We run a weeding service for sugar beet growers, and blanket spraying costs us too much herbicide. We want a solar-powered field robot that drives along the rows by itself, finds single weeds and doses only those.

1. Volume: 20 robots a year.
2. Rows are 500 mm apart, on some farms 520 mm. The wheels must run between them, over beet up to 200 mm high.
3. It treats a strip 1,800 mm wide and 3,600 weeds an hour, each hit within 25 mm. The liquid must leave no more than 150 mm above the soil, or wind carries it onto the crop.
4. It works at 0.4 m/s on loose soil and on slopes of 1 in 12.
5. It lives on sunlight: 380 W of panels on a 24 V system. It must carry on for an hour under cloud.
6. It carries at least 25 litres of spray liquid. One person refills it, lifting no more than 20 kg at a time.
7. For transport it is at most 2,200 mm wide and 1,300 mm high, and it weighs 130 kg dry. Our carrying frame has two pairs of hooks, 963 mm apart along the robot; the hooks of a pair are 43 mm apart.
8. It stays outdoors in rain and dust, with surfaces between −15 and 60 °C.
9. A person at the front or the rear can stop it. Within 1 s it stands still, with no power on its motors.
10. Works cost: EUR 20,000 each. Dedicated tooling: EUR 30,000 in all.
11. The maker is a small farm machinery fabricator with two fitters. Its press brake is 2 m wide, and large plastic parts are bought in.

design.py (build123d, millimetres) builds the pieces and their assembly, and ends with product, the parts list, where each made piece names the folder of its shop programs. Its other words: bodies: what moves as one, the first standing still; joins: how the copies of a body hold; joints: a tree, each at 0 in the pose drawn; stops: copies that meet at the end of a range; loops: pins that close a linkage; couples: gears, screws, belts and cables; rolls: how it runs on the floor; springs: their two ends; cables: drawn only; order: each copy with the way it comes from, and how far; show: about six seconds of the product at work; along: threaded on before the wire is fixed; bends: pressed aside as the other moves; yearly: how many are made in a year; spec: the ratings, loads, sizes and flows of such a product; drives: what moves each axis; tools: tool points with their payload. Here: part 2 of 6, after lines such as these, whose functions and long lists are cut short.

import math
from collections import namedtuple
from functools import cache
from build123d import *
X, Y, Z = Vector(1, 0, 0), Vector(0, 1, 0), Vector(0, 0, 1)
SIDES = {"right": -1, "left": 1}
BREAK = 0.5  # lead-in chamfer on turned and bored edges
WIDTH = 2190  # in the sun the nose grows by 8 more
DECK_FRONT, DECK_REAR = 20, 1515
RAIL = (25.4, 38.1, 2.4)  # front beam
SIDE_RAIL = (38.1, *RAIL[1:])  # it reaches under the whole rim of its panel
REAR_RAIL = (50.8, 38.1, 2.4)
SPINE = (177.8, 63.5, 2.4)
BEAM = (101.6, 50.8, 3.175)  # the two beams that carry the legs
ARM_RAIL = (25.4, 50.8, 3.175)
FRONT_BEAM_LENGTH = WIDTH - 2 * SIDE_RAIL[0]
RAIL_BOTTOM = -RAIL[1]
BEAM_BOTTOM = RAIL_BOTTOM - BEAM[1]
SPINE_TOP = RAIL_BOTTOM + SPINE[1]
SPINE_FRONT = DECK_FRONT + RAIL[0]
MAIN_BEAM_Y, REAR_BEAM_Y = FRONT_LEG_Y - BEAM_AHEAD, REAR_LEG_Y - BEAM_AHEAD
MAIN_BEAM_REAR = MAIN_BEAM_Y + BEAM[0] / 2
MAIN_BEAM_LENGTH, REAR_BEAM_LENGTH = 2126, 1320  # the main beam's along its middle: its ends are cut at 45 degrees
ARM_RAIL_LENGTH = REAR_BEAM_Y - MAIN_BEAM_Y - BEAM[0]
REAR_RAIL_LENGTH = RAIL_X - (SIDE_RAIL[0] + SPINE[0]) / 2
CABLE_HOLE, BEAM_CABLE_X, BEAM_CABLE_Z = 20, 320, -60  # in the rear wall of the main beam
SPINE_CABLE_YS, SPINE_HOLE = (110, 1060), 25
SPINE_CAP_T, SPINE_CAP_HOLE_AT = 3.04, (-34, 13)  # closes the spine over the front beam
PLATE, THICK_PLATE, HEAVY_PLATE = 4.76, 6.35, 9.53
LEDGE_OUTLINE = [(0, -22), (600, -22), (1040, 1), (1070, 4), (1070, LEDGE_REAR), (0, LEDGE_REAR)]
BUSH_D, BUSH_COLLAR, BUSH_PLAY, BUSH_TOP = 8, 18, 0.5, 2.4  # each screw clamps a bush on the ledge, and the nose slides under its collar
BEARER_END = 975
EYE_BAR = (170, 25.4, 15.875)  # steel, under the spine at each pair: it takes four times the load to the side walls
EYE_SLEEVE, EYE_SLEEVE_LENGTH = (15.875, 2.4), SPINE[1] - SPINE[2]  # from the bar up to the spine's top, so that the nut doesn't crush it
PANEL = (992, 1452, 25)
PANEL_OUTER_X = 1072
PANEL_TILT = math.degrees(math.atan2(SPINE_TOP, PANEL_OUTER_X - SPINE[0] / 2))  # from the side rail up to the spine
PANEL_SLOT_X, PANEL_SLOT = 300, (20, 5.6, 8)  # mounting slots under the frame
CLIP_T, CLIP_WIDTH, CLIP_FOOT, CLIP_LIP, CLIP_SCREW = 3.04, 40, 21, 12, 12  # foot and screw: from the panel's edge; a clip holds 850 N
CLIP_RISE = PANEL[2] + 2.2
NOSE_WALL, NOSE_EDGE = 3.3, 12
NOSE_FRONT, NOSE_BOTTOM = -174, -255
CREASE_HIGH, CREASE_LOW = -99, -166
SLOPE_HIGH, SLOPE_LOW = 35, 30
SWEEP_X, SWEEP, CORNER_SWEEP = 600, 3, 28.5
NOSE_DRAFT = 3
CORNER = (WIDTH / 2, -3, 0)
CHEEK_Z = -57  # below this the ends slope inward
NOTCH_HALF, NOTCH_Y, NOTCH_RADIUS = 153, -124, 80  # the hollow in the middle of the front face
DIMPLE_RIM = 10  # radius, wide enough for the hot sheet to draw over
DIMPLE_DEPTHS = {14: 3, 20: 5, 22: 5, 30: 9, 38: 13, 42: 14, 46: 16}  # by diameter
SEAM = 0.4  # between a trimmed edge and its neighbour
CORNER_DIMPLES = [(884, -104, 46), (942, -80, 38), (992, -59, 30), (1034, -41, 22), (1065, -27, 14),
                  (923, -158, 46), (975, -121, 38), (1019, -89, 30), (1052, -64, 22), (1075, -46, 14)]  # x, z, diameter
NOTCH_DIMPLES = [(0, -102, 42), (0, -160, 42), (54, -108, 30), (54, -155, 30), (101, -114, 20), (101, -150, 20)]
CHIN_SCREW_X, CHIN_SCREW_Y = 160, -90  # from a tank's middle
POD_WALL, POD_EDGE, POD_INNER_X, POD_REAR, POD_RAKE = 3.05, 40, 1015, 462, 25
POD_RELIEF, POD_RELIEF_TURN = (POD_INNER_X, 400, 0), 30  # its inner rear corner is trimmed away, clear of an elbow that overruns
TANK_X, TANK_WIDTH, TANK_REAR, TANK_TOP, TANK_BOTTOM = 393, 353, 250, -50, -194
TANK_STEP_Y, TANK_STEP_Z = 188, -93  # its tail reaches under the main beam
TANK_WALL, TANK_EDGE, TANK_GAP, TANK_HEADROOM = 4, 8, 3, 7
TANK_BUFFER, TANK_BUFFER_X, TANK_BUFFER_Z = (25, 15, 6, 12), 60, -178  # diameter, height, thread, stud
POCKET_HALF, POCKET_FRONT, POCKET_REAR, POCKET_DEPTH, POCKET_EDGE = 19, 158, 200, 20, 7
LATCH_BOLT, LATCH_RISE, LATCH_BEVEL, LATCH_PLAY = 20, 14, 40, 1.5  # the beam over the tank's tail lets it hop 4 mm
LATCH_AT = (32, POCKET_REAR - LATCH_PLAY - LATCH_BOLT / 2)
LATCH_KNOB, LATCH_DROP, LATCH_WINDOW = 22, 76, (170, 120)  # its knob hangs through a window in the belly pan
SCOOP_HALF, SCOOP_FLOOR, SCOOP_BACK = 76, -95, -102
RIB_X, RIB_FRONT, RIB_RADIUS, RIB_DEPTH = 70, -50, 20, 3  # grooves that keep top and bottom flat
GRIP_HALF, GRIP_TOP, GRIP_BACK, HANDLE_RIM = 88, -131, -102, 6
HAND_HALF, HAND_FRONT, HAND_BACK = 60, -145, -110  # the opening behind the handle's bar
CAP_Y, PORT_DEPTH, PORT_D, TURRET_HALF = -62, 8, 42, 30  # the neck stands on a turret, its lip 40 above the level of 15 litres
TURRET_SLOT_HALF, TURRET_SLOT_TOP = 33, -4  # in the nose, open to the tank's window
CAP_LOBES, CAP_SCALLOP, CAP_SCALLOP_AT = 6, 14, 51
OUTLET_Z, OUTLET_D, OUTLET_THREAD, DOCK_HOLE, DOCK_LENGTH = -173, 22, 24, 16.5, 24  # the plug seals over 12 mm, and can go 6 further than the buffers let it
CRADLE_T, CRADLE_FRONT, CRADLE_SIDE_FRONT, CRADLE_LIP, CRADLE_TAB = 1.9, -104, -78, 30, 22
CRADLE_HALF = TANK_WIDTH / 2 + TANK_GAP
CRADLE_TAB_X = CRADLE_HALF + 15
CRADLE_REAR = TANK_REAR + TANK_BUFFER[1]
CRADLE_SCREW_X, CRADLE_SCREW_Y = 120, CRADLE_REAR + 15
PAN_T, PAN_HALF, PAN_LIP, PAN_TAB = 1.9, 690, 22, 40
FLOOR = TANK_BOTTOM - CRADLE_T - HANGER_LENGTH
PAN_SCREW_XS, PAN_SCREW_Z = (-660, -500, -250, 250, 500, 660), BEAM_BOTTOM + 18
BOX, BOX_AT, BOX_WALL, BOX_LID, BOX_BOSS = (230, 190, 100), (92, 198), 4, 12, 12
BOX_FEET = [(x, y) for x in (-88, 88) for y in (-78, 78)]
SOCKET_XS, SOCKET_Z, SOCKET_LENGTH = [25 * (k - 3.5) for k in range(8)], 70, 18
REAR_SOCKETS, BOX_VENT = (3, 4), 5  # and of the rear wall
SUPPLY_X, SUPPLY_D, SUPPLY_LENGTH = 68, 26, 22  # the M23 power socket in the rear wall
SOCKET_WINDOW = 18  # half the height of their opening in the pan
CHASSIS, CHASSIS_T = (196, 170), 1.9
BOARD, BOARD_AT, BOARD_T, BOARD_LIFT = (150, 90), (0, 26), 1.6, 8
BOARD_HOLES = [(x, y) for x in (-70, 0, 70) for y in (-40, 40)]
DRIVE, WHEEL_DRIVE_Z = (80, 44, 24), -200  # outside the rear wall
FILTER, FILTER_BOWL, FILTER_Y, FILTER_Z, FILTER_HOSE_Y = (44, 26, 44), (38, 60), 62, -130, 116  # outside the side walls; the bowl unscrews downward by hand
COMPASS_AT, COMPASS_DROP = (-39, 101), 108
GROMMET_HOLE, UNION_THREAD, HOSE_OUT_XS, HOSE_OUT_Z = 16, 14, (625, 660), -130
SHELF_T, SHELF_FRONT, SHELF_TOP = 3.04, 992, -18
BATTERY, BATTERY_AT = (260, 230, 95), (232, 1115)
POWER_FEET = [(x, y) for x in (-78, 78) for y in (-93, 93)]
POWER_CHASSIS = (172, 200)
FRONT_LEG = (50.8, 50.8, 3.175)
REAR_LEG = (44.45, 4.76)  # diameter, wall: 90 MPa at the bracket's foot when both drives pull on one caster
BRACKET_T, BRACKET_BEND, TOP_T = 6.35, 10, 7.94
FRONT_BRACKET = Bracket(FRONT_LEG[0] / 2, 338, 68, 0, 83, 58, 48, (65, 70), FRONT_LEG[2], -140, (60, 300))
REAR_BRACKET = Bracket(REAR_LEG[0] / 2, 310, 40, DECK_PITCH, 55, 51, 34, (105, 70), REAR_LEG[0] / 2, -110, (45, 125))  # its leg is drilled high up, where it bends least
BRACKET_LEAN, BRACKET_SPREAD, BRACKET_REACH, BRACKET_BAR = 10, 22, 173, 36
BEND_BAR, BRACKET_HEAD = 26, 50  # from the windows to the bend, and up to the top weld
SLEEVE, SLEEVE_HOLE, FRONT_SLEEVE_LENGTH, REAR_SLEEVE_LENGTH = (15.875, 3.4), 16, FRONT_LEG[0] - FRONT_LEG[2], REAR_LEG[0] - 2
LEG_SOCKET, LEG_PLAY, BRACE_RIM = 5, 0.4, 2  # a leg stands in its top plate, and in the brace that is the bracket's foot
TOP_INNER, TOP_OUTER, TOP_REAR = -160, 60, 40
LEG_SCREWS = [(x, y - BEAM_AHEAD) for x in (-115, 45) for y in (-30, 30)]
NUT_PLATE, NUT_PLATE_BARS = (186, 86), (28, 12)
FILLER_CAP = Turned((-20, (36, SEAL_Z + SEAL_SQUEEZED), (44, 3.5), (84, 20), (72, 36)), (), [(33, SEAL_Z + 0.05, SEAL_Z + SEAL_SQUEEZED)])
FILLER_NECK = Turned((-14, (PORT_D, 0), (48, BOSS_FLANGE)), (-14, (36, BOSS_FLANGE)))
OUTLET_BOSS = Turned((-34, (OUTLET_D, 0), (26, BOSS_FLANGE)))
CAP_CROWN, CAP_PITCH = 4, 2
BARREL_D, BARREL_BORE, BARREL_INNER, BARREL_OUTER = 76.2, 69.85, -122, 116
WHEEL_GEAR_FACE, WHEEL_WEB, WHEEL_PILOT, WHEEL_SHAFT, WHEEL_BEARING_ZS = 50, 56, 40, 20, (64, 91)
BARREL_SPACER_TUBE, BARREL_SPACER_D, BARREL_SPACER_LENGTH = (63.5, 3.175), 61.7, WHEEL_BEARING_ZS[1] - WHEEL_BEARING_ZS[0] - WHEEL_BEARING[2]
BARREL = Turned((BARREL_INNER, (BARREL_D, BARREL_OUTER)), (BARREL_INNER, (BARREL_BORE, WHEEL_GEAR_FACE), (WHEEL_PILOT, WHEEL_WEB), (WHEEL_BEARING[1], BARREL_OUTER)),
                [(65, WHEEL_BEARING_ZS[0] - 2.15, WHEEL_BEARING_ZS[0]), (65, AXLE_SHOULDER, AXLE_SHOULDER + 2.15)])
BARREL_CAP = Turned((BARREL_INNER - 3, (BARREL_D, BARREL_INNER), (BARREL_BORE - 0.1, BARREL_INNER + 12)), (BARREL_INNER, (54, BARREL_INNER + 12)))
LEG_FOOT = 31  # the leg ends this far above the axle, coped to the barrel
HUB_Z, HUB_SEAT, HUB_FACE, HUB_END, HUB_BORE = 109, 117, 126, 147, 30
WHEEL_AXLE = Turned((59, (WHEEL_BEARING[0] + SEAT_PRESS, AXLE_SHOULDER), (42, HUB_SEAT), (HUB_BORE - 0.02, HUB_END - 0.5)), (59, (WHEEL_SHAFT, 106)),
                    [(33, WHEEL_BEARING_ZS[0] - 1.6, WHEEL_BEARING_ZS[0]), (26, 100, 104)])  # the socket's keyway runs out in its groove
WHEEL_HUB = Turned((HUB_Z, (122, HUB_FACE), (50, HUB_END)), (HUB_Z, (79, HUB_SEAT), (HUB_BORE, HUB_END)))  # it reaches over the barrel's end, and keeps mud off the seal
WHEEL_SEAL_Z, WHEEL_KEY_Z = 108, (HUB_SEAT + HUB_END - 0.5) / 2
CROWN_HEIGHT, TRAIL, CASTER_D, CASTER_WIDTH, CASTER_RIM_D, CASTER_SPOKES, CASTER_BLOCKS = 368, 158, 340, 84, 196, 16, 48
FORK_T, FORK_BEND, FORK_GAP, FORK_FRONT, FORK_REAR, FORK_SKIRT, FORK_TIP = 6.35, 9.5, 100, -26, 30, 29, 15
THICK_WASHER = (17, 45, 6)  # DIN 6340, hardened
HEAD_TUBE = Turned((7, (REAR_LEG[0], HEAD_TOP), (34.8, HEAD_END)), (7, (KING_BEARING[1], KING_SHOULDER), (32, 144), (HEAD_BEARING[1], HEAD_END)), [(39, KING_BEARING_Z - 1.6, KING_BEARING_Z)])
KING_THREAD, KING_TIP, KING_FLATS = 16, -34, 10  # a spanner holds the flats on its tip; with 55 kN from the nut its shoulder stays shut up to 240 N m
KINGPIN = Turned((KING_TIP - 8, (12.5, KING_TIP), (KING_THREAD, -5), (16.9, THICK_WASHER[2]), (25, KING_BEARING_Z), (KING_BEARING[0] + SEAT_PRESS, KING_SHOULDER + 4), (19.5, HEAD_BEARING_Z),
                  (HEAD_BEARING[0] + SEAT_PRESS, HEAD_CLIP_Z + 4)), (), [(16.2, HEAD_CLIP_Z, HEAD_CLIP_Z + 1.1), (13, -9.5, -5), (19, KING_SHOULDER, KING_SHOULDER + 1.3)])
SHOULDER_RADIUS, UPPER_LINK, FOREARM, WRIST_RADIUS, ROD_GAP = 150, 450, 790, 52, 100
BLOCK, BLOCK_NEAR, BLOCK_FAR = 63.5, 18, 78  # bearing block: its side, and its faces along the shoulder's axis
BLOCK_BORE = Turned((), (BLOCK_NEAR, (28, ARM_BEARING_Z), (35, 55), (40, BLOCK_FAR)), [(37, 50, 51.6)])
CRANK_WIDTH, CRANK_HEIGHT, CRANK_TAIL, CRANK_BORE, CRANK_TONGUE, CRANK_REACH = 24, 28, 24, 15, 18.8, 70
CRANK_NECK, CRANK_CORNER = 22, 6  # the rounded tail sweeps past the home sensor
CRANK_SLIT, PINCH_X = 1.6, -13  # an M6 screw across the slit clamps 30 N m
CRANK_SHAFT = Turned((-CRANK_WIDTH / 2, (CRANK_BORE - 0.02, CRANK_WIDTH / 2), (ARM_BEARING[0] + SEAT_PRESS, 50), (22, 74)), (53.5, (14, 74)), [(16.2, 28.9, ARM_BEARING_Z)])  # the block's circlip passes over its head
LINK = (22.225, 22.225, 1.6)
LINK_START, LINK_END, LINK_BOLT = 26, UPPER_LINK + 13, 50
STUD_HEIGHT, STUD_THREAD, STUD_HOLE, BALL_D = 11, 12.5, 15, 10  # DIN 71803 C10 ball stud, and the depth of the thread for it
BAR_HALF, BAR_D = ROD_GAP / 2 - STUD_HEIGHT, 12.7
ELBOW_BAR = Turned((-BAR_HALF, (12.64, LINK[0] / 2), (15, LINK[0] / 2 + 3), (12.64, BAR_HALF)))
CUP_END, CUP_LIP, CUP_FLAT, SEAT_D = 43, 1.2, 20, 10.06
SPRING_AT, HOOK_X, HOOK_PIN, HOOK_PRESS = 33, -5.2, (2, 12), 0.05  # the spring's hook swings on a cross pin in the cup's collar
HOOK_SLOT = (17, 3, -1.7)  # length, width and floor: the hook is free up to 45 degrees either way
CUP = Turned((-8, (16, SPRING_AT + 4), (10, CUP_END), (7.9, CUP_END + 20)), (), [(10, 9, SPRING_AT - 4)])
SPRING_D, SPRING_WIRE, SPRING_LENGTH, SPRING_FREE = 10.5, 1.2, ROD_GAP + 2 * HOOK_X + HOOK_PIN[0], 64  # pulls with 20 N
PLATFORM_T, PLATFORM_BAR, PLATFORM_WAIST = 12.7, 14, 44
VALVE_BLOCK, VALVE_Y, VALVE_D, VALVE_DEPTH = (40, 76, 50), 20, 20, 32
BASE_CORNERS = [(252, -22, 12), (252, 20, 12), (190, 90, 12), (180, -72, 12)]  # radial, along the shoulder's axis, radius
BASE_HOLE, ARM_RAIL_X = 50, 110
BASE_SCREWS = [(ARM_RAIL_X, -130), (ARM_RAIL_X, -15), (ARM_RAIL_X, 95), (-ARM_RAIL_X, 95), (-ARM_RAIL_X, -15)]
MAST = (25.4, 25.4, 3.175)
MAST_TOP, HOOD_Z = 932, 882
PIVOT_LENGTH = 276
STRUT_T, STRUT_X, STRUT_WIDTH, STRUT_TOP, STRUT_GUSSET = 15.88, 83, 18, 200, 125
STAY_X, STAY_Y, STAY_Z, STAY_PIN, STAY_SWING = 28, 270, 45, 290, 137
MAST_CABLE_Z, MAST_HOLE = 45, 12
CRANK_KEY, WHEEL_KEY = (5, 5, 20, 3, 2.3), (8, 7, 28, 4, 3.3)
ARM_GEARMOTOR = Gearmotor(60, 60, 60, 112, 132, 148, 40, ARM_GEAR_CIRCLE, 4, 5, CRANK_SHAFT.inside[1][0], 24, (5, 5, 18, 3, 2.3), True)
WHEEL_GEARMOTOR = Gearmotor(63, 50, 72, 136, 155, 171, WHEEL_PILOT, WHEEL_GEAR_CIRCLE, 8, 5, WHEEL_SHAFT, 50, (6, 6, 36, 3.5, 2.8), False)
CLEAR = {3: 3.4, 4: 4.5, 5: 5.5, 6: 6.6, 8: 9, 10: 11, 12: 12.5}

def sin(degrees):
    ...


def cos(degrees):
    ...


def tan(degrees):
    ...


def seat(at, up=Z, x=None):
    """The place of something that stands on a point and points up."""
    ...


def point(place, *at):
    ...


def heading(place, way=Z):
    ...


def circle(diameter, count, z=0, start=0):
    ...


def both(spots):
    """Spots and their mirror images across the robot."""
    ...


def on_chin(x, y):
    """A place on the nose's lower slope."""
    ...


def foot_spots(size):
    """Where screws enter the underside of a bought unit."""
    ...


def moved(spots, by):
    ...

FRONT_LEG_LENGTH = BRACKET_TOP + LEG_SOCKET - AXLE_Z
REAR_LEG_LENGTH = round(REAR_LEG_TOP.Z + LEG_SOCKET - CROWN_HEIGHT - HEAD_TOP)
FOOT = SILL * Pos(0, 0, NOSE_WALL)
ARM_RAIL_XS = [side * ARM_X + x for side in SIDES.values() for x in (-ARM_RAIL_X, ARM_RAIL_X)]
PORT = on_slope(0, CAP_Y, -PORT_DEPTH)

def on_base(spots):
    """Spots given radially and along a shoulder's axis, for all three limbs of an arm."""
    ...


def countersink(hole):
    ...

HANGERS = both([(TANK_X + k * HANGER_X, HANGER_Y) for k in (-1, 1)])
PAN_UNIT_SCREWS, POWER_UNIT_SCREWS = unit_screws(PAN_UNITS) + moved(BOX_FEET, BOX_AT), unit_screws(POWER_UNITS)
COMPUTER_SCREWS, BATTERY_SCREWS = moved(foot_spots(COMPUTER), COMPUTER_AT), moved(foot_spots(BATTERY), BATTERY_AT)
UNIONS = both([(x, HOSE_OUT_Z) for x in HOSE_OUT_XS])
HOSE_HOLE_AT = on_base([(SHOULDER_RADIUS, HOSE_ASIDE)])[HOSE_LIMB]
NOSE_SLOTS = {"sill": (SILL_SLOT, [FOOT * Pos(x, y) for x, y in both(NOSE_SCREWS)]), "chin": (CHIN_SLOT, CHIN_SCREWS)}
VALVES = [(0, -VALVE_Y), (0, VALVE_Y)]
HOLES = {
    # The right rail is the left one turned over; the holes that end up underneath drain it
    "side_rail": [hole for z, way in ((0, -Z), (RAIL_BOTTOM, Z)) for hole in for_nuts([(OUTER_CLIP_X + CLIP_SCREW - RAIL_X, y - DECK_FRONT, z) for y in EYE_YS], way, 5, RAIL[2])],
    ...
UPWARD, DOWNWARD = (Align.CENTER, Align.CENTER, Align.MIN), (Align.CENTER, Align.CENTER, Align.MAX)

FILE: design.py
def drill(holes):
    """Cuts holes into the piece that is being built. Under a blind thread the tap drill runs on for three pitches."""
    for hole in holes:
        lead = 0.5 + hole.d / 10
        with Locations(seat(hole.at - hole.along * lead, hole.along)):
            Cylinder(hole.d / 2, hole.depth + lead + 0.2 * (not hole.blind and hole.kind != "plain" or hole.depth <= TANK_WALL), align=UPWARD, mode=Mode.SUBTRACT)
            if hole.blind and hole.kind == "tap":
                Cylinder((hole.d - hole.pitch) / 2, hole.depth + lead + 3 * hole.pitch, align=UPWARD, mode=Mode.SUBTRACT)
            if hole.blind and hole.kind == "ream":
                with Locations((0, 0, hole.depth + lead)):
                    Cone(hole.d / 2 - 0.1, 0.1, 0.27 * hole.d, align=UPWARD, mode=Mode.SUBTRACT)
        if hole.kind in ("sink", "nut"):
            rim, throat = countersink(hole) / 2, hole.d / 2 - 0.5
            with Locations(seat(hole.at, hole.along)):
                Cone(rim, throat, rim - throat, align=UPWARD, mode=Mode.SUBTRACT)


def post(d, z0, z1, at=(0, 0), mode=Mode.ADD):
    """Adds a round post along z, or bores it."""
    with Locations((*at, z0)):
        Cylinder(d / 2, z1 - z0, align=UPWARD, mode=mode)


def outline(corners, windows=(), holes=()):
    """A flat shape from corners (x, y) or (x, y, radius), less windows of the same form and round holes (x, y, diameter)."""
    shapes = []
    for ring in (corners, *windows):
        with BuildSketch() as shape:
            Polygon(*[corner[:2] for corner in ring], align=None)
            for x, y, radius in (corner for corner in ring if len(corner) == 3):
                fillet(shape.vertices().sort_by_distance((x, y, 0))[0], radius)
        shapes.append(shape.sketch)
    with BuildSketch() as flat:
        add(shapes[0])
        for window in shapes[1:]:
            add(window, mode=Mode.SUBTRACT)
        for x, y, d in holes:
            with Locations((x, y)):
                Circle(d / 2, mode=Mode.SUBTRACT)
    return flat.sketch


def rectangle(x0, y0, x1, y1, *radius):
    return [(x0, y0, *radius), (x1, y0, *radius), (x1, y1, *radius), (x0, y1, *radius)]


def sized(spots, d):
    return [(x, y, d) for x, y in spots]


def sheet(shape, thickness, plane=Plane.XY):
    """Adds a flat face of sheet, its underside on the plane."""
    extrude(plane.location * shape, thickness, dir=plane.z_dir)
    return plane


def flange(parent, start, end, angle, shape, thickness, radius=None):
    """Bends a flange off the edge from start to end of a sheet's face, which lies to the edge's right; a positive angle folds up.
    The flange's shape has x along the edge and y outward from the end of the bend."""
    radius = radius or thickness
    a, b = (parent.from_local_coords((*p, 0)) for p in (start, end))
    edge = Plane(a, x_dir=b - a, z_dir=parent.z_dir)
    axis = Axis(a + edge.z_dir * (thickness + radius if angle > 0 else -radius), edge.x_dir * math.copysign(1, angle))
    revolve(Face(Wire.make_polygon([a, b, b + edge.z_dir * thickness, a + edge.z_dir * thickness])), axis, abs(angle))
    origin = axis.position + (a - axis.position).rotate(Axis((0, 0, 0), axis.direction), abs(angle))
    return sheet(shape, thickness, Plane(origin, x_dir=edge.x_dir, z_dir=edge.z_dir.rotate(Axis((0, 0, 0), axis.direction), abs(angle))))


def box_section(section, corner=0):
    width, height, wall = section
    with BuildSketch() as shape:
        RectangleRounded(width, height, corner) if corner else Rectangle(width, height)
        Rectangle(width - 2 * wall, height - 2 * wall, mode=Mode.SUBTRACT)
    return shape.sketch


def lengthwise(section, length):
    """Adds a tube that runs to the rear from the origin, its top at z = 0."""
    extrude(Plane.XZ * Pos(0, -section[1] / 2) * box_section(section), length, dir=Y)


def crosswise(section, length):
    """Adds a tube that runs across, its middle at the origin and its top at z = 0."""
    extrude(Plane.YZ * Pos(0, -section[1] / 2) * box_section(section), length / 2, both=True)


def contour(steps, bore=False):
    """The (radius, z) points of a stepped outside or bore, with its edges broken."""
    z, *steps = steps
    sign, points = -1 if bore else 1, []
    for k, (d, to) in enumerate(steps):
        before, after = (sign * (d - steps[j][0]) if 0 <= j < len(steps) else math.inf for j in (k - 1, k + 1))
        r = d / 2
        points += [(r - sign * BREAK, z), (r, z + BREAK)] if before > 3 * BREAK else [(r, z)]
        points += [(r, to - BREAK), (r - sign * BREAK, to)] if after > 3 * BREAK else [(r, to)]
        z = to
    return points


def bore_contour(shape):
    """A bore's points: the floor of a blind bore stays sharp."""
    points = contour(shape.inside, True)
    if shape.outside and shape.inside[0] > shape.outside[0]:
        return [(points[1][0], points[0][1]), *points[2:]]
    if shape.outside and shape.inside[-1][1] < shape.outside[-1][1]:
        return [*points[:-2], (points[-2][0], points[-1][1])]
    return points


def inner_groove(shape, groove):
    """Whether a groove lies in the bore."""
    d, z0, z1 = groove
    return bool(shape.inside) and z0 > shape.inside[0] and any(0 < d - bore < 7 for bore, _ in shape.inside[1:])


def turn(shape):
    """Adds a turned body along z with its bore and grooves; without an outside, only cuts these."""
    for steps, points, mode in ((shape.outside, lambda: contour(shape.outside), Mode.ADD), (shape.inside, lambda: bore_contour(shape), Mode.SUBTRACT)):
        if steps:
            revolve(Plane.XZ * outline([(0, steps[0]), *points(), (0, steps[-1][1])]), Axis.Z, mode=mode)
    for d, z0, z1 in shape.grooves:
        other = 0 if inner_groove(shape, (d, z0, z1)) else d
        revolve(Plane.XZ * outline(rectangle(d / 2, z0, other, z1)), Axis.Z, mode=Mode.SUBTRACT)


def key_seat(key, shaft, z):
    """Cuts a closed keyway into the +x side of a shaft."""
    extrude(Plane((shaft / 2 - key[3], 0, z), x_dir=Z, z_dir=X) * slot(key[2], key[0]), shaft, mode=Mode.SUBTRACT)


def hub_keyway(key, bore, z0, z1):
    with Locations((0, 0, z0)):
        Box(bore / 2 + key[4], key[0], z1 - z0, align=(Align.MIN, Align.CENTER, Align.MIN), mode=Mode.SUBTRACT)


def slot(length, width):
    with BuildSketch() as shape:
        SlotOverall(length, width)
    return shape.sketch


def facet(at, rise, turn=0):
    """A facet through a point. Its normal points forward, raised by rise and then turned toward +x."""
    return Vector(at), Vector(cos(rise) * sin(turn), -cos(rise) * cos(turn), sin(rise))


def faceted(facets, edge, grow=0, symmetric=True, notch=None):
    """A body inside the facets with its edges rounded, grown or shrunk by a wall."""
    if symmetric:
        facets = facets + [(Vector(-p.X, p.Y, p.Z), Vector(-n.X, n.Y, n.Z)) for p, n in facets if abs(n.X) > 1e-9]
    with BuildPart() as core:
        Box(2 * WIDTH, WIDTH, WIDTH)
        for at, normal in facets:
            split(bisect_by=Plane(at - normal * edge, z_dir=normal), keep=Keep.BOTTOM)
        if notch:
            extrude(notch, WIDTH, both=True, mode=Mode.SUBTRACT)
        offset(amount=edge + grow)
    return core.part


# Deck frame
def make_side_rail():
    with BuildPart() as rail:
        lengthwise(SIDE_RAIL, DECK_REAR - DECK_FRONT)
        drill(HOLES["side_rail"])
    return rail.part


def make_front_beam():
    with BuildPart() as beam:
        crosswise(RAIL, FRONT_BEAM_LENGTH)
        drill(HOLES["front_beam"])
    return beam.part


def make_rear_rail():
    with BuildPart() as rail:
        crosswise(REAR_RAIL, REAR_RAIL_LENGTH)
        drill(HOLES["rear_rail"])
    return rail.part


def make_spine():
    with BuildPart() as spine:
        lengthwise(SPINE, DECK_REAR - SPINE_FRONT)
        drill(HOLES["spine"])
    return spine.part


def make_main_beam():
    with BuildPart() as beam:
        crosswise(BEAM, MAIN_BEAM_LENGTH + 2 * BEAM[1])
        for side in SIDES.values():
            split(bisect_by=Plane((side * MAIN_BEAM_LENGTH / 2, 0, -BEAM[1] / 2), z_dir=(side, 0, -1)), keep=Keep.BOTTOM)
        drill(HOLES["main_beam"])
    return beam.part


def make_rear_beam():
    with BuildPart() as beam:
        crosswise(BEAM, REAR_BEAM_LENGTH)
        drill(HOLES["rear_beam"])
    return beam.part


def make_arm_rail():
    with BuildPart() as rail:
        lengthwise(ARM_RAIL, ARM_RAIL_LENGTH)
        drill(HOLES["arm_rail"])
    return rail.part


def make_nose_ledge():
    with BuildPart() as ledge:
        sheet(outline(LEDGE_OUTLINE), THICK_PLATE, Plane.XY.offset(-THICK_PLATE / 2))
        drill(HOLES["nose_ledge"])
    return ledge.part


def bearer(slots):
    """A wedge between a cross member and the sloping panel, with a lug for each of these mounting slots of the panel's frame."""
    def top(x, lift=0):
        return x, (PANEL_OUTER_X - x) * tan(PANEL_TILT) + lift

    middles = [PANEL_OUTER_X - (PANEL[0] / 2 - k * PANEL_SLOT_X) * cos(PANEL_TILT) for k in slots]
    lugs = [corner for x in middles for corner in (top(x + 6), (*top(x + 6, 6), 2), (*top(x - 6, 6), 2), top(x - 6))]
    with BuildPart() as wedge:
        sheet(outline([(SPINE[0] / 2, 0), (BEARER_END, 0), top(BEARER_END), *lugs, top(SPINE[0] / 2)]), PLATE, Plane.XY.offset(-PLATE / 2))
    return wedge.part


def make_front_bearer():
    return bearer(())


def make_rear_bearer():
    """Only this end locates the panel, so that its length is free."""
    return bearer((1, -1))


def make_eye_bar():
    with BuildPart() as bar:
        Box(*EYE_BAR, align=DOWNWARD)
        drill(HOLES["eye_bar"])
    return bar.part


def make_eye_sleeve():
    with BuildPart() as sleeve:
        round_tube(*EYE_SLEEVE, EYE_SLEEVE_LENGTH)
    return sleeve.part


def make_spine_cap():
    with BuildPart() as cap:
        sheet(outline(rectangle(-SPINE[0] / 2, 0, SPINE[0] / 2, SPINE_TOP - 1), holes=[(*SPINE_CAP_HOLE_AT, MAST_HOLE)]), SPINE_CAP_T)
    return cap.part


def make_battery_shelf():
    """Welded to the spine's side, the rear beam and the inner rail of the left arm."""
    t, inner, rear = SHELF_T, SPINE[0] / 2 + 2 * SHELF_T, REAR_BEAM_Y - BEAM[0] / 2
    with BuildPart() as shelf:
        (x, y), (u, v) = BATTERY_AT, (side / 2 - 35 for side in BATTERY[:2])
        window = rectangle(x - u, y - v, x + u, y + v, 20)
        floor = sheet(outline(rectangle(inner, SHELF_FRONT, ARM_RAIL_XS[2] - ARM_RAIL[0] / 2, rear), [window], sized(BATTERY_SCREWS, CLEAR[5])), t, Plane.XY.offset(BEAM_BOTTOM))
        flange(floor, (inner, SHELF_FRONT), (inner, rear - 8), 90, outline(rectangle(0, 0, rear - 8 - SHELF_FRONT, SHELF_TOP - BEAM_BOTTOM - 2 * t)), t)  # water leaves by the gap at its rear
        drill(HOLES["battery_shelf"])
    return shelf.part


def make_stay_lug():
    rise = STAY_Z - SPINE_TOP + 10
    with BuildPart() as lug:
        sheet(outline([(-20, 0), (20, 0), (11, rise, 8), (-11, rise, 8)]), HEAVY_PLATE)
        drill(HOLES["stay_lug"])
    return lug.part


def make_nut_plate():
    """Slides in a beam, so that a leg can be bolted at any step of the track."""
    x, y = (sum(spot[k] for spot in LEG_SCREWS) / len(LEG_SCREWS) for k in (0, 1))
    u, v, (end, side) = NUT_PLATE[0] / 2, NUT_PLATE[1] / 2, NUT_PLATE_BARS
    with BuildPart() as plate:
        window = rectangle(x - u + end, y - v + side, x + u - end, y + v - side, 8)
        sheet(outline(rectangle(x - u, y - v, x + u, y + v, 8), [window]), HEAVY_PLATE)
        drill(HOLES["nut_plate"])
    return plate.part


def make_panel_clip():
    """A Z clip: x = 0 is the panel's edge, and the panel lies toward -x."""
    t, upright = CLIP_T, CLIP_RISE - 3 * CLIP_T
    with BuildPart() as clip:
        foot = sheet(outline([(2 * t, -CLIP_WIDTH / 2), (CLIP_FOOT, -CLIP_WIDTH / 2, 3), (CLIP_FOOT, CLIP_WIDTH / 2, 3), (2 * t, CLIP_WIDTH / 2)]), t)
        wall = flange(foot, (2 * t, -CLIP_WIDTH / 2), (2 * t, CLIP_WIDTH / 2), 90, outline(rectangle(0, 0, CLIP_WIDTH, upright)), t)
        flange(wall, (0, upright), (CLIP_WIDTH, upright), -90, outline([(0, 0), (CLIP_WIDTH, 0), (CLIP_WIDTH, CLIP_LIP - t, 3), (0, CLIP_LIP - t, 3)]), t)
        drill(HOLES["panel_clip"])
    return clip.part


# Nose, pods, tanks and belly
def snout(sweep=0):
    """The three facets of the nose's front, which the tanks share."""
    high, low = (SWEEP_X, NOSE_FRONT, CREASE_HIGH), (SWEEP_X, NOSE_FRONT, CREASE_LOW)
    return [facet(high, 90 - SLOPE_HIGH, sweep), facet(high, 0, sweep), facet(low, SLOPE_LOW - 90, sweep)]


def dimples():
    """Each dimple as the middle of its rim, the normal there and its diameter."""
    slant = math.degrees(math.atan2(NOTCH_Y - NOSE_FRONT, NOTCH_HALF))
    root = NOTCH_Y - (NOTCH_RADIUS - NOSE_EDGE) * (1 / cos(slant) - 1) - NOSE_EDGE * (1 / cos(slant) - 1)
    spots = [(facet((x, CORNER[1] - (CORNER[0] - x) * tan(CORNER_SWEEP), z), 0, CORNER_SWEEP), d) for x, z, d in CORNER_DIMPLES]
    spots += [(facet((x, NOTCH_Y - x * tan(slant) if x else root - 2, z), 0, -slant if x else 0), d) for x, z, d in NOTCH_DIMPLES]
    return [(Vector(side * p.X, p.Y, p.Z), Vector(side * n.X, n.Y, n.Z), d) for (p, n), d in spots for side in ((-1, 1) if p.X else (1,))]


@cache
def nose_form(inset):
    """The solid shape of the nose, or with an inset that of the tool inside it. It runs on past the trimmed rim."""
    facets = [*snout(), *snout(SWEEP), facet(FOOT.position, 90 - NOSE_DRAFT), facet((0, 0, NOSE_BOTTOM), NOSE_DRAFT - 90), facet(CORNER, 0, CORNER_SWEEP),
              facet((WIDTH / 2, DECK_FRONT, 0), 0, 90 - NOSE_DRAFT), facet((WIDTH / 2, 0, CHEEK_Z), -44, 74), facet((0, DECK_FRONT + 40, 0), 0, 180)]
    deep = NOTCH_Y - NOSE_FRONT
    notch = outline([(-2 * NOTCH_HALF, NOSE_FRONT - deep + NOSE_EDGE), (2 * NOTCH_HALF, NOSE_FRONT - deep + NOSE_EDGE), (0, NOTCH_Y + NOSE_EDGE, NOTCH_RADIUS)])
    body = faceted(facets, NOSE_EDGE, -inset, notch=notch)
    with BuildPart() as form:
        add(body)
        balls = []
        for at, normal, d in dimples():
            depth = DIMPLE_DEPTHS[d]
            radius = (d**2 / 4 + depth**2) / (2 * depth)
            balls.append(seat(at + normal * (radius - depth), Z, normal) * Solid.make_sphere(radius + inset))
        add(balls, mode=Mode.SUBTRACT)
        fillet([edge for edge in form.edges(Select.NEW) if edge.length > 1], DIMPLE_RIM - inset)
    return form.part


def tank_window(side):
    """The opening for a tank, seen from the front: x and z."""
    return rectangle(side * TANK_X - CRADLE_HALF, TANK_BOTTOM - CRADLE_T, side * TANK_X + CRADLE_HALF, TANK_TOP + TANK_HEADROOM, TANK_EDGE)


def turret_slot(side):
    """The way for a tank's neck, so that it goes in and out with its cap on."""
    return rectangle(side * TANK_X - TURRET_SLOT_HALF, TANK_TOP - TANK_EDGE, side * TANK_X + TURRET_SLOT_HALF, TURRET_SLOT_TOP, TANK_EDGE + 1)


def make_nose():
    outer, inner = nose_form(0), nose_form(NOSE_WALL)
    with BuildPart() as nose:
        add(outer)
        add(inner, mode=Mode.SUBTRACT)
        split(bisect_by=Plane.XZ.offset(SEAM - DECK_FRONT), keep=Keep.TOP)
        for side in SIDES.values():
            extrude(Plane.XZ * outline(tank_window(side)), -NOSE_FRONT + 1, dir=-Y, mode=Mode.SUBTRACT)
            extrude(Plane.XZ * outline(turret_slot(side)), -NOSE_FRONT + 1, dir=-Y, mode=Mode.SUBTRACT)
        for size, places in NOSE_SLOTS.values():
            for place in places:
                extrude(seat(place.position, heading(place), X) * slot(*size), NOSE_WALL + 1, both=True, mode=Mode.SUBTRACT)
        drill(HOLES["nose"])
    return nose.part

def make_nose_bush():
    with BuildPart() as bush:
        post(BUSH_D, -NOSE_WALL, BUSH_PLAY)
        post(BUSH_COLLAR, BUSH_PLAY, BUSH_TOP)
        post(CLEAR[5], -NOSE_WALL, BUSH_TOP, mode=Mode.SUBTRACT)
    return bush.part


@cache
def pod_form(side, inset):
    """A rounded tray, of which a pod is the outer rear corner."""
    facets = [facet((side * WIDTH / 2, 0, RAIL_BOTTOM), -NOSE_DRAFT, side * 90), facet((0, POD_REAR, RAIL_BOTTOM), -POD_RAKE, 180), facet((0, 0, BEAM_BOTTOM - POD_WALL), -90),
              facet((side * (POD_INNER_X - 2 * POD_EDGE), 0, 0), -POD_RAKE, -side * 90), facet((0, DECK_FRONT - 2 * POD_EDGE, 0), -POD_RAKE), facet((0, 0, POD_EDGE), 90)]
    return faceted(facets, POD_EDGE, -inset, symmetric=False)


def pod_holes(side):
    return [hole._replace(at=Vector(side * hole.at.X, hole.at.Y, hole.at.Z)) for hole in HOLES["pod"]]


def pod(side):
    outer, inner = pod_form(side, 0), pod_form(side, POD_WALL)
    with BuildPart() as cover:
        add(outer)
        add(inner, mode=Mode.SUBTRACT)
        for at, keep in (((0, 0, RAIL_BOTTOM - SEAM), -Z), ((0, DECK_FRONT + SEAM, 0), Y), ((side * POD_INNER_X, 0, 0), side * X)):
            split(bisect_by=Plane(at, z_dir=keep), keep=Keep.TOP)
        split(bisect_by=Plane((side * POD_RELIEF[0], *POD_RELIEF[1:]), z_dir=(side * cos(POD_RELIEF_TURN), -sin(POD_RELIEF_TURN), 0)), keep=Keep.TOP)
        drill(pod_holes(side))
    return cover.part


def make_right_pod():
    return pod(-1)


def make_left_pod():
    return pod(1)


def capsule(radius, length):
    with BuildPart() as body:
        with BuildSketch(Plane.XZ):
            with Locations((0, length / 2)):
                SlotCenterToCenter(length, 2 * radius, rotation=90)
            split(bisect_by=Plane.YZ)
        revolve(axis=Axis.Z)
    return body.part


@cache
def tank_form(inset):
    """The tank's solid shape, or with an inset the room in it: a scoop above, a grip below and the opening between them leave a bar that the hand closes round."""
    step = Plane.YZ * outline([(TANK_STEP_Y - TANK_EDGE, TANK_STEP_Z - TANK_EDGE, 2 * TANK_EDGE), (2 * TANK_REAR, TANK_STEP_Z - TANK_EDGE), (2 * TANK_REAR, 0), (TANK_STEP_Y - TANK_EDGE, 0)])
    body = faceted([*snout(), facet((0, 0, TANK_TOP), 90), facet((0, 0, TANK_BOTTOM), -90), facet((TANK_WIDTH / 2, 0, 0), 0, 90), facet((0, TANK_REAR, 0), 0, 180)], TANK_EDGE, -inset, notch=step)
    ahead, above, below = facet((0, NOSE_FRONT - 40, 0), 0), facet((0, 0, TANK_TOP + 30), 90), facet((0, 0, TANK_BOTTOM - 30), -90)
    scoop = [facet((0, 0, SCOOP_FLOOR), -90), facet((SCOOP_HALF, 0, SCOOP_FLOOR), -22, 90), facet((0, SCOOP_BACK, SCOOP_FLOOR), -8, 180), ahead, above]
    grip = [facet((0, 0, GRIP_TOP), 90), facet((GRIP_HALF, 0, GRIP_TOP), 8, 90), facet((0, GRIP_BACK, GRIP_TOP), 8, 180), ahead, below]
    hand = [facet((0, HAND_FRONT, 0), 0), facet((HAND_HALF, 0, 0), 0, 90), facet((0, HAND_BACK, 0), 0, 180), above, below]
    turret = [facet(PORT.position, 90 - SLOPE_HIGH), facet((TURRET_HALF, 0, PORT.position.Z), 3, 90), facet(point(PORT, 0, -TURRET_HALF, 0), 8),
              facet(point(PORT, 0, TURRET_HALF, 0), 30, 180), facet((0, 0, TANK_TOP - 20), -90)]
    pocket = [facet((0, 0, TANK_BOTTOM + POCKET_DEPTH), 90), facet((POCKET_HALF, 0, TANK_BOTTOM), 3, 90), facet((0, POCKET_FRONT, TANK_BOTTOM), 20), facet((0, POCKET_REAR, TANK_BOTTOM), 2, 180), below]
    recesses = [faceted(facets, 14, inset) for facets in (scoop, grip, hand)] + [Pos(LATCH_AT[0], 0, 0) * faceted(pocket, POCKET_EDGE, inset)]
    boss, hollows = faceted(turret, HANDLE_RIM, -inset), []
    for z, rear in ((TANK_TOP + RIB_RADIUS - RIB_DEPTH, TANK_STEP_Y), (TANK_BOTTOM - RIB_RADIUS + RIB_DEPTH, TANK_REAR)):
        hollows += [seat((k * RIB_X, RIB_FRONT, z), Y) * capsule(RIB_RADIUS + inset, rear - RIB_FRONT - 40) for k in (-1, 1)]
    with BuildPart() as form:
        add(body)
        for hollow in recesses:
            add(hollow, mode=Mode.SUBTRACT)
            fillet([edge for edge in form.edges(Select.NEW) if edge.length > 0.5], HANDLE_RIM - inset)
        add(hollows, mode=Mode.SUBTRACT)
        add(boss)
        fillet([edge for edge in form.edges(Select.NEW) if edge.length > 0.5], 2 + inset)
    return form.part


def make_tank():
    outer, inner = tank_form(0), tank_form(TANK_WALL)
    with BuildPart() as tank:
        add(outer)
        add(inner, mode=Mode.SUBTRACT)
        drill(HOLES["tank"])
    return tank.part


def make_filler_neck():
    with BuildPart() as neck:
        turn(FILLER_NECK)
    return neck.part


def make_outlet_boss():
    with BuildPart() as boss:
        turn(OUTLET_BOSS)
        drill(HOLES["outlet_boss"])
    return boss.part


def make_filler_cap():
    """A round crown on a lobed skirt. The tank breathes under the skirt, through a two-way vent valve."""
    with BuildPart() as cap:
        turn(FILLER_CAP)
        r, top = FILLER_CAP.outside[-1][0] / 2, FILLER_CAP.outside[-1][1]
        revolve(Plane.XZ * outline([(r, top - CAP_CROWN), (r, top), (r - 2 * CAP_CROWN, top)]), Axis.Z, mode=Mode.SUBTRACT)
        for x, y, _ in circle(2 * CAP_SCALLOP_AT, CAP_LOBES):
            post(2 * CAP_SCALLOP, 0, top, (x, y), Mode.SUBTRACT)
        drill(HOLES["filler_cap"])
    return cap.part


def make_cradle():
    """A tank's bay. Its back carries the buffers and the socket that the tank docks in, its floor the latch; its lip, folded back under the floor, takes the nose's lower screws."""
    t, z = CRADLE_T, TANK_BOTTOM - CRADLE_T
    half, rear = CRADLE_HALF - t, CRADLE_REAR - t
    side_length, side_height, back_height = rear - 1 - CRADLE_SIDE_FRONT, RAIL_BOTTOM - TANK_BOTTOM - 3 * t, BEAM_BOTTOM - TANK_BOTTOM - 3 * t
    with BuildPart() as cradle:
        (x, y), way = LATCH_AT, LATCH_BOLT / 2 + 1
        floor = sheet(outline(rectangle(-half, CRADLE_FRONT, half, rear), [rectangle(x - way, y - way, x + way, y + way, 1)]), t, Plane.XY.offset(z))
        for k in (-1, 1):
            def along(*ys):
                return [y - CRADLE_SIDE_FRONT if k < 0 else rear - 1 - y for y in ys]
            a, b, c, d, e, f = along(CRADLE_SIDE_FRONT, CRADLE_SIDE_FRONT + 40, DECK_FRONT, SPINE_FRONT, TANK_STEP_Y, rear - 1)
            shape = outline([(a, 0), (f, 0), (f, back_height - 4), (e, back_height - 4), (d, side_height - 12), (d, side_height), (c, side_height), (c, side_height - 12), (b, side_height - 12), (a, side_height - 50)])
            ends = [(k * half, CRADLE_SIDE_FRONT), (k * half, CRADLE_SIDE_FRONT + side_length)][::-k]
            wall = flange(floor, *ends, 90, shape, t)
            flange(wall, (min(c, d), side_height), (max(c, d), side_height), -90, outline(rectangle(0, 0, RAIL[0], CRADLE_TAB), holes=[(RAIL[0] / 2, CRADLE_TAB_X - CRADLE_HALF - 2 * t, CLEAR[5])]), t)
        width = 2 * half - 2
        holes = [(width / 2, OUTLET_Z - TANK_BOTTOM - t, DOCK_HOLE)] + [(width / 2 + k * TANK_BUFFER_X, TANK_BUFFER_Z - TANK_BOTTOM - t, CLEAR[TANK_BUFFER[2]]) for k in (-1, 1)]
        back = flange(floor, (-width / 2, rear), (width / 2, rear), 90, outline(rectangle(0, 0, width, back_height), holes=holes), t)
        holes = [(width / 2 + k * CRADLE_SCREW_X, CRADLE_SCREW_Y - CRADLE_REAR - 2 * t, CLEAR[5]) for k in (-1, 1)]
        flange(back, (0, back_height), (width, back_height), -90, outline(rectangle(0, 0, width, CRADLE_TAB), holes=holes), t)
        lip_start = Vector(0, CRADLE_FRONT - 2 * t * sin(SLOPE_LOW), z - t - 2 * t * cos(SLOPE_LOW))
        screw = (on_chin(0, CHIN_SCREW_Y).position - lip_start).dot(Vector(0, cos(SLOPE_LOW), -sin(SLOPE_LOW)))
        flange(floor, (half, CRADLE_FRONT), (-half, CRADLE_FRONT), SLOPE_LOW - 180, outline(rectangle(0, 0, 2 * half, CRADLE_LIP), holes=[(half + k * CHIN_SCREW_X, screw, 3.3) for k in (-1, 1)]), t)
        drill(HOLES["cradle"])
    return cradle.part


def make_belly_pan():
    """Every lead and hose between it and the frame unplugs: at its walls from outside, or from above with the panels off."""
    t, z = PAN_T, FLOOR - PAN_T
    half, front, rear, height = PAN_HALF - 2 * t, DECK_FRONT + 2 * t + 1, MAIN_BEAM_REAR - t, BEAM_BOTTOM - FLOOR - t - 1
    with BuildPart() as pan:
        holes = sized(PAN_UNIT_SCREWS + HANGERS, CLEAR[5]) + [(*COMPASS_AT, CLEAR[12])]
        (u, v), y = (side / 2 for side in LATCH_WINDOW), LATCH_AT[1]
        floor = sheet(outline(rectangle(-half, front, half, rear), [rectangle(x - u, y - v, x + u, y + v, 20) for x, in both([(TANK_X,)])], holes), t, Plane.XY.offset(z))
        for k in (-1, 1):
            ys = [(FILTER_Y + u, CLEAR[5]) for u, _ in foot_spots(FILTER)] + [(FILTER_HOSE_Y, GROMMET_HOLE)]
            holes = [(y - front - 1 if k < 0 else rear - 1 - y, FILTER_Z - FLOOR - t, d) for y, d in ys]
            flange(floor, *[(k * half, front + 1), (k * half, rear - 1)][::-k], 90, outline(rectangle(0, 0, rear - front - 2, height), holes=holes), t)
        span = half - 1
        tabs = [corner for x in reversed(PAN_SCREW_XS) for corner in ((span + x + PAN_TAB / 2, height), (span + x + PAN_TAB / 2, height + 32, 6), (span + x - PAN_TAB / 2, height + 32, 6), (span + x - PAN_TAB / 2, height))]
        holes = [(span + x, PAN_SCREW_Z - FLOOR - t, CLEAR[6]) for x in PAN_SCREW_XS] + [(span + x, z - FLOOR - t, UNION_THREAD + 0.5) for x, z in UNIONS]
        holes += [(span + x, WHEEL_DRIVE_Z - FLOOR - t, CLEAR[5]) for x, _ in both(moved(foot_spots(DRIVE), (BEAM_CABLE_X, 0)))]
        first, last = (span + BOX_AT[0] + x for x in (SOCKET_XS[REAR_SOCKETS[0]], SUPPLY_X))
        window = rectangle(first - SOCKET_WINDOW, SOCKET_Z - t - SOCKET_WINDOW, last + SOCKET_WINDOW, SOCKET_Z - t + SOCKET_WINDOW, 8)
        flange(floor, (-span, rear), (span, rear), 90, outline([(0, 0), (2 * span, 0), (2 * span, height), *tabs, (0, height)], [window], holes), t)
        flange(floor, (span, front), (-span, front), 90, outline(rectangle(0, 0, 2 * span, PAN_LIP)), t)
    return pan.part


def make_chassis():
    x, y = CHASSIS[0] / 2, CHASSIS[1] / 2
    with BuildPart() as plate:
        sheet(outline(rectangle(-x, -y, x, y, 5), holes=sized(BOX_FEET, CLEAR[4]) + sized(COMPUTER_SCREWS, CLEAR[5])), CHASSIS_T)
        drill(HOLES["chassis"])
    return plate.part


def make_power_chassis():
    x, y = POWER_CHASSIS[0] / 2, POWER_CHASSIS[1] / 2
    with BuildPart() as plate:
        sheet(outline(rectangle(-x, -y, x, y, 5), holes=sized(POWER_FEET, CLEAR[4]) + sized(POWER_UNIT_SCREWS, CLEAR[5])), CHASSIS_T)
    return plate.part


def make_controller_board():
    x, y = BOARD[0] / 2, BOARD[1] / 2
    with BuildPart() as board:
        sheet(outline(rectangle(-x, -y, x, y), holes=sized(BOARD_HOLES, 3.2)), BOARD_T)
    return board.part


# Legs
def bracket_flange(b, height, foot, upright, edge, holes=()):
    """One flange of a leg bracket, x up along the web and y inward from it: an upright bar and a slanted one, with a window between."""
    knee, top, inner = (BRACKET_REACH - foot) / tan(BRACKET_SPREAD), height - BRACKET_HEAD, BRACKET_REACH - BRACKET_BAR
    slant = foot - BRACKET_BAR / cos(BRACKET_SPREAD)
    low = max(b.window[1], (upright + 12 - slant) / tan(BRACKET_SPREAD))
    window = [(low, upright, 5), (top, upright, 15), (top, min(slant + top * tan(BRACKET_SPREAD), inner), 15), (low, slant + low * tan(BRACKET_SPREAD), 5)]
    return outline([(0, edge), (height, edge), (height, BRACKET_REACH), (min(knee, height - 20), BRACKET_REACH, 20), (0, foot)], [window], holes)


@cache
def left_bracket(b):
    """The outer and front sides of a tapered channel round a leg. The origin lies on the leg's axis, under the top plate."""
    t, r, h, lean = BRACKET_T, BRACKET_BEND, b.height, BRACKET_LEAN + b.rake
    rear_top = b.half / cos(b.rake)
    rear_low, front_low = rear_top + h * tan(b.rake), h * tan(b.rake) - b.ahead + (r + t) / cos(lean)
    start, end = (r + t) * tan(lean), h / cos(lean)
    with BuildPart() as bracket:
        tip, top = (front_low + BEND_BAR - rise * tan(lean) for rise in (b.window[0], h - BRACKET_HEAD))
        window = [(tip, b.window[0] - h, 4), (top, -BRACKET_HEAD, 10), (rear_top - b.web_bar, -BRACKET_HEAD, 10)]
        web = sheet(outline([(front_low, -h), (rear_low, -h), (rear_top, 0), (front_low - h * tan(lean), 0)], [window]), t, Plane.YZ.offset(b.half))
        bend = [(front_low - along * sin(lean), along * cos(lean) - h) for along in (start, end)]
        flange(web, *bend, -90, Pos(0, -r) * bracket_flange(b, end - start + r * tan(lean), b.front_foot, r + BEND_BAR, r), t, r)
    return bracket.part


def right_bracket(b):
    left = left_bracket(b)
    with BuildPart() as bracket:
        add(left)
        mirror(about=Plane.YZ, mode=Mode.REPLACE)
    return bracket.part


def cheek(b):
    """The channel's rear side, vee-welded to the web from outside. The leg's bolts draw the leg against it; brace and top plate take its bending."""
    t = BRACKET_T  # welded on, since the channel is deeper than it is wide
    bolts = [(b.height / cos(b.rake) + b.half * tan(b.rake) - drop, b.half, CLEAR[8]) for drop in b.bolts]
    with BuildPart() as plate:
        sheet(bracket_flange(b, b.height / cos(b.rake) - t * tan(b.rake), b.rear_foot, 2 * b.half, -t, bolts), t, Plane.XY.offset(-t / 2))
    return plate.part


def make_front_cheek():
    return cheek(FRONT_BRACKET)


def make_rear_cheek():
    return cheek(REAR_BRACKET)


def make_left_front_bracket():
    return left_bracket(FRONT_BRACKET)


def make_right_front_bracket():
    return right_bracket(FRONT_BRACKET)


def make_left_rear_bracket():
    return left_bracket(REAR_BRACKET)


def make_right_rear_bracket():
    return right_bracket(REAR_BRACKET)


def leg_opening(b, y=0):
    with BuildSketch() as opening:
        with Locations((0, y)):
            Circle(b.half + LEG_PLAY) if b.corner == b.half else RectangleRounded(2 * (b.half + LEG_PLAY), 2 * (b.half + LEG_PLAY), b.corner)
    return opening.sketch


def brace(b):
    """The channel's foot: a closed ring round the leg, welded to web, flange and cheek, which leads the leg's push into all three."""
    t, rim, axis = BRACKET_T, BRACE_RIM, b.height * tan(b.rake)
    outer, front, rear = b.half + t + rim, axis - b.ahead - rim, axis + b.half + t + rim
    corners = [(outer, rear, rim), (outer, front, BRACKET_BEND + t + rim), (b.half - b.front_foot - rim, front, rim), (b.half - b.rear_foot - rim, rear, rim)]
    with BuildPart() as plate:
        sheet(outline(corners), THICK_PLATE, Plane.XY.offset(-THICK_PLATE / 2))
        middle = axis + THICK_PLATE / 2 * tan(b.rake)
        extrude(leg_opening(b, middle), THICK_PLATE, both=True, mode=Mode.SUBTRACT)
        if b.corner == b.half:  # the ends of a round leg's sleeves pass here
            way = SLEEVE_HOLE / 2 + 1
            extrude(outline(rectangle(-way, middle, way, middle + b.half + 2 * LEG_PLAY, 1)), THICK_PLATE, both=True, mode=Mode.SUBTRACT)
    return plate.part


def make_front_brace():
    return brace(FRONT_BRACKET)


def make_rear_brace():
    return brace(REAR_BRACKET)


def top_plate(b):
    windows = [rectangle(-98, -74, -46, 12, 10), rectangle(-147, -74, -129, 12, 8)]
    with BuildPart() as plate:
        sheet(outline(rectangle(TOP_INNER, b.top_front, TOP_OUTER, TOP_REAR, 12), windows, sized(LEG_SCREWS, CLEAR[8])), TOP_T, Plane.XY.offset(-TOP_T / 2))
        extrude(leg_opening(b), TOP_T, both=True, mode=Mode.SUBTRACT)
    return plate.part


def make_front_top_plate():
    return top_plate(FRONT_BRACKET)


def make_rear_top_plate():
    return top_plate(REAR_BRACKET)


def make_front_leg():
    """The origin lies on the axle."""
    with BuildPart() as leg:
        extrude(Pos(0, 0, LEG_FOOT) * box_section(FRONT_LEG, FRONT_LEG[2]), FRONT_LEG_LENGTH - LEG_FOOT)
        Cylinder(BARREL_D / 2, 2 * FRONT_LEG[0], rotation=(0, 90, 0), mode=Mode.SUBTRACT)
        drill(HOLES["front_leg"])
    return leg.part


def round_tube(d, wall, length):
    post(d, 0, length)
    post(d - 2 * wall, 0, length, mode=Mode.SUBTRACT)


def make_rear_leg():
    with BuildPart() as leg:
        round_tube(*REAR_LEG, REAR_LEG_LENGTH)
        drill(HOLES["rear_leg"])
    return leg.part


def make_front_sleeve():
    with BuildPart() as sleeve:
        round_tube(*SLEEVE, FRONT_SLEEVE_LENGTH)
    return sleeve.part


def make_rear_sleeve():
    with BuildPart() as sleeve:
        round_tube(*SLEEVE, REAR_SLEEVE_LENGTH)
    return sleeve.part


def make_barrel():
    with BuildPart() as barrel:
        turn(BARREL)
        drill(HOLES["barrel"])
    return barrel.part


def make_barrel_cap():
    with BuildPart() as cap:
        turn(BARREL_CAP)
        drill(HOLES["barrel_cap"])
    return cap.part


def make_wheel_axle():
    with BuildPart() as axle:
        turn(WHEEL_AXLE)
        key_seat(WHEEL_KEY, HUB_BORE, WHEEL_KEY_Z)
        hub_keyway(WHEEL_GEARMOTOR.key, WHEEL_SHAFT, WHEEL_AXLE.inside[0], WHEEL_AXLE.grooves[1][1] + 1)
        drill(HOLES["wheel_axle"])
    return axle.part


def make_barrel_spacer():
    with BuildPart() as spacer:
        round_tube(BARREL_SPACER_D, BARREL_SPACER_TUBE[1] - (BARREL_SPACER_TUBE[0] - BARREL_SPACER_D) / 2, BARREL_SPACER_LENGTH)
    return spacer.part


def make_wheel_hub():
    with BuildPart() as hub:
        turn(WHEEL_HUB)
        hub_keyway(WHEEL_KEY, HUB_BORE, HUB_SEAT, HUB_END)
        drill(HOLES["wheel_hub"])
    return hub.part


def make_head_tube():
    with BuildPart() as head:
        turn(HEAD_TUBE)
    return head.part


def make_kingpin():
    with BuildPart() as pin:
        turn(KINGPIN)
        for k in (-1, 1):
            with Locations((k * (KING_FLATS / 2 + 2), 0, KING_TIP)):
                Box(4, KING_THREAD, KING_THREAD, align=DOWNWARD, mode=Mode.SUBTRACT)
    return pin.part


def make_caster_fork():
    t, r = FORK_T, FORK_BEND
    half, depth, drop = FORK_GAP / 2 - r, FORK_REAR - FORK_FRONT - 2, CROWN_HEIGHT - CASTER_D / 2 - t - r
    with BuildPart() as fork:
        crown = sheet(outline(rectangle(-half, FORK_FRONT, half, FORK_REAR), holes=[(0, 0, THICK_WASHER[0] + 0.2)]), t, Plane.XY.offset(-t))
        axle = TRAIL - FORK_FRONT - 2
        arm = [(0, 0), (depth, 0), (depth, 18, 25), (axle + 1.9 * FORK_TIP, drop + 0.3 * FORK_TIP, FORK_TIP - 2), (axle + 0.3 * FORK_TIP, drop + 1.8 * FORK_TIP, FORK_TIP - 2), (0, FORK_SKIRT, 12)]
        shape = outline(arm, holes=[(axle, drop, CLEAR[12])])
        flange(crown, (-half, FORK_FRONT + 2), (-half, FORK_REAR), -90, shape, t, r)
        flange(crown, (half, FORK_REAR), (half, FORK_FRONT + 2), -90, Pos(depth, 0) * shape.mirror(Plane.YZ), t, r)
        flange(crown, (half - 2, FORK_FRONT), (2 - half, FORK_FRONT), -90, outline(rectangle(0, 0, 2 * half - 4, FORK_SKIRT)), t, r)
    return fork.part


# Delta arms
def make_arm_base():
    corners = on_base([BASE_CORNERS[-1], *BASE_CORNERS[:-1]])
    with BuildPart() as base:
        sheet(outline(corners, holes=sized(BASE_SCREWS, CLEAR[6]) + [(0, 0, BASE_HOLE), (*HOSE_HOLE_AT, SPINE_HOLE)]), THICK_PLATE)
        drill(HOLES["arm_base"])
    return base.part


def make_bearing_block():
    with BuildPart() as block:
        with Locations((0, 0, BLOCK_NEAR)):
            Box(BLOCK, BLOCK, BLOCK_FAR - BLOCK_NEAR, align=UPWARD)
        turn(BLOCK_BORE)
        drill(HOLES["bearing_block"])
    return block.part


def make_crank_shaft():
    """The gearhead's shaft is bonded into its socket with retaining compound, so that the key in the slot has no play."""
    width, _, length, *_ = ARM_GEARMOTOR.key
    with BuildPart() as shaft:
        turn(CRANK_SHAFT)
        key_seat(CRANK_KEY, CRANK_BORE, 0)
        extrude(Plane((0, 0, CRANK_SHAFT.inside[0] + length + 1), x_dir=Z, z_dir=X) * slot(2 * length, width), CRANK_WIDTH, mode=Mode.SUBTRACT)
    return shaft.part


def crank_outline():
    hub, tongue = CRANK_HEIGHT / 2, CRANK_TONGUE / 2
    half = [(-CRANK_TAIL, hub, CRANK_CORNER), (hub, hub, 6), (CRANK_NECK, tongue, 7), (CRANK_REACH - 1, tongue), (CRANK_REACH, tongue - 1)]
    return outline([(x, -y, *radius) for x, y, *radius in half] + half[::-1])


def make_crank():
    """A slit, keyed clamp hub with a square tongue, which is bonded and bolted into the upper link."""
    with BuildPart() as crank:
        extrude(crank_outline(), CRANK_WIDTH / 2, both=True)
        for k in (-1, 1):
            with Locations((LINK_START, 0, k * (CRANK_TONGUE + CRANK_WIDTH) / 2)):
                Box(CRANK_REACH, CRANK_HEIGHT, CRANK_WIDTH, align=(Align.MIN, Align.CENTER, Align.CENTER), mode=Mode.SUBTRACT)
        post(CRANK_BORE, -CRANK_WIDTH, CRANK_WIDTH, mode=Mode.SUBTRACT)
        hub_keyway(CRANK_KEY, CRANK_BORE, -CRANK_WIDTH, CRANK_WIDTH)
        Box(CRANK_TAIL, CRANK_SLIT, CRANK_WIDTH, align=(Align.MAX, Align.CENTER, Align.CENTER), mode=Mode.SUBTRACT)
        drill(HOLES["crank"])
    return crank.part


def make_upper_link():
    with BuildPart() as link:
        extrude(Plane.YZ.offset(LINK_START) * box_section(LINK), LINK_END - LINK_START)
        drill(HOLES["upper_link"])
    return link.part


def make_elbow_bar():
    with BuildPart() as bar:
        turn(ELBOW_BAR)
        drill(HOLES["elbow_bar"])
    return bar.part


def make_ball_cup():
    """The origin is the ball's centre. The seat opens toward -x, and so does the slot for the spring's hook."""
    with BuildPart() as cup:
        turn(CUP)
        with Locations((-CUP_LIP, 0, 0)):
            Box(BALL_D, 2 * BALL_D, 2 * CUP_FLAT, align=(Align.MAX, Align.CENTER, Align.CENTER), mode=Mode.SUBTRACT)
        with BuildSketch() as hollow:
            with BuildLine():
                bowl = RadiusArc((SEAT_D / 2, 0), (0, SEAT_D / 2), -SEAT_D / 2)
                Polyline(bowl @ 1, (-BALL_D, SEAT_D / 2), (-BALL_D, 0), bowl @ 0)
            make_face()
        revolve(axis=Axis.X, mode=Mode.SUBTRACT)
        extrude(Plane((HOOK_SLOT[2], 0, SPRING_AT), x_dir=Z, z_dir=-X) * slot(*HOOK_SLOT[:2]), BALL_D, mode=Mode.SUBTRACT)
        drill(HOLES["ball_cup"])
    return cup.part


def make_rod_spring():
    with BuildPart() as spring:
        round_tube(SPRING_D, SPRING_WIRE, SPRING_LENGTH)
    return spring.part


def make_platform():
    inner, outer = WRIST_RADIUS - PLATFORM_BAR / 2, WRIST_RADIUS + PLATFORM_BAR / 2
    corners = on_base([(inner, -BAR_HALF), (outer, -BAR_HALF, 2), (outer, BAR_HALF, 2), (inner, BAR_HALF), (PLATFORM_WAIST * cos(60), PLATFORM_WAIST * sin(60), 10)])
    with BuildPart() as platform:
        sheet(outline(corners, holes=sized(VALVES, 17)), PLATFORM_T, Plane.XY.offset(-PLATFORM_T / 2))
        drill(HOLES["platform"])
    return platform.part

def valve_block_outline():
    return outline(rectangle(-VALVE_BLOCK[0] / 2, -VALVE_BLOCK[1] / 2, VALVE_BLOCK[0] / 2, VALVE_BLOCK[1] / 2, 8))


def make_valve_block():
    """In the floor of each bore sits a steel insert, which takes a valve from above and a nozzle from below."""
    with BuildPart() as block:
        sheet(valve_block_outline(), VALVE_BLOCK[2])
        drill(HOLES["valve_block"])
    return block.part


# Mast
def make_mast():
    with BuildPart() as mast:
        extrude(Pos(0, 0, MAST[0] / 2) * box_section(MAST), MAST_TOP - MAST[0] / 2)
        drill(HOLES["mast"])
    return mast.part


def make_mast_pivot():
    with BuildPart() as pivot:
        Box(PIVOT_LENGTH, MAST[0], MAST[0])
        drill(HOLES["mast_pivot"])
    return pivot.part


def make_mast_strut():
    side = MAST[0] / 2
    inner = side + (STRUT_X - STRUT_WIDTH - side) * (STRUT_TOP - 30 - STRUT_GUSSET) / (STRUT_TOP - 30 - side)
    with BuildPart() as strut:
        corners = [(STRUT_X - STRUT_WIDTH, side), (STRUT_X, side), (side + 4, STRUT_TOP), (side, STRUT_TOP), (side, STRUT_GUSSET), (inner, STRUT_GUSSET, 5)]
        sheet(outline(corners), STRUT_T, Plane.XY.offset(-STRUT_T / 2))
    return strut.part
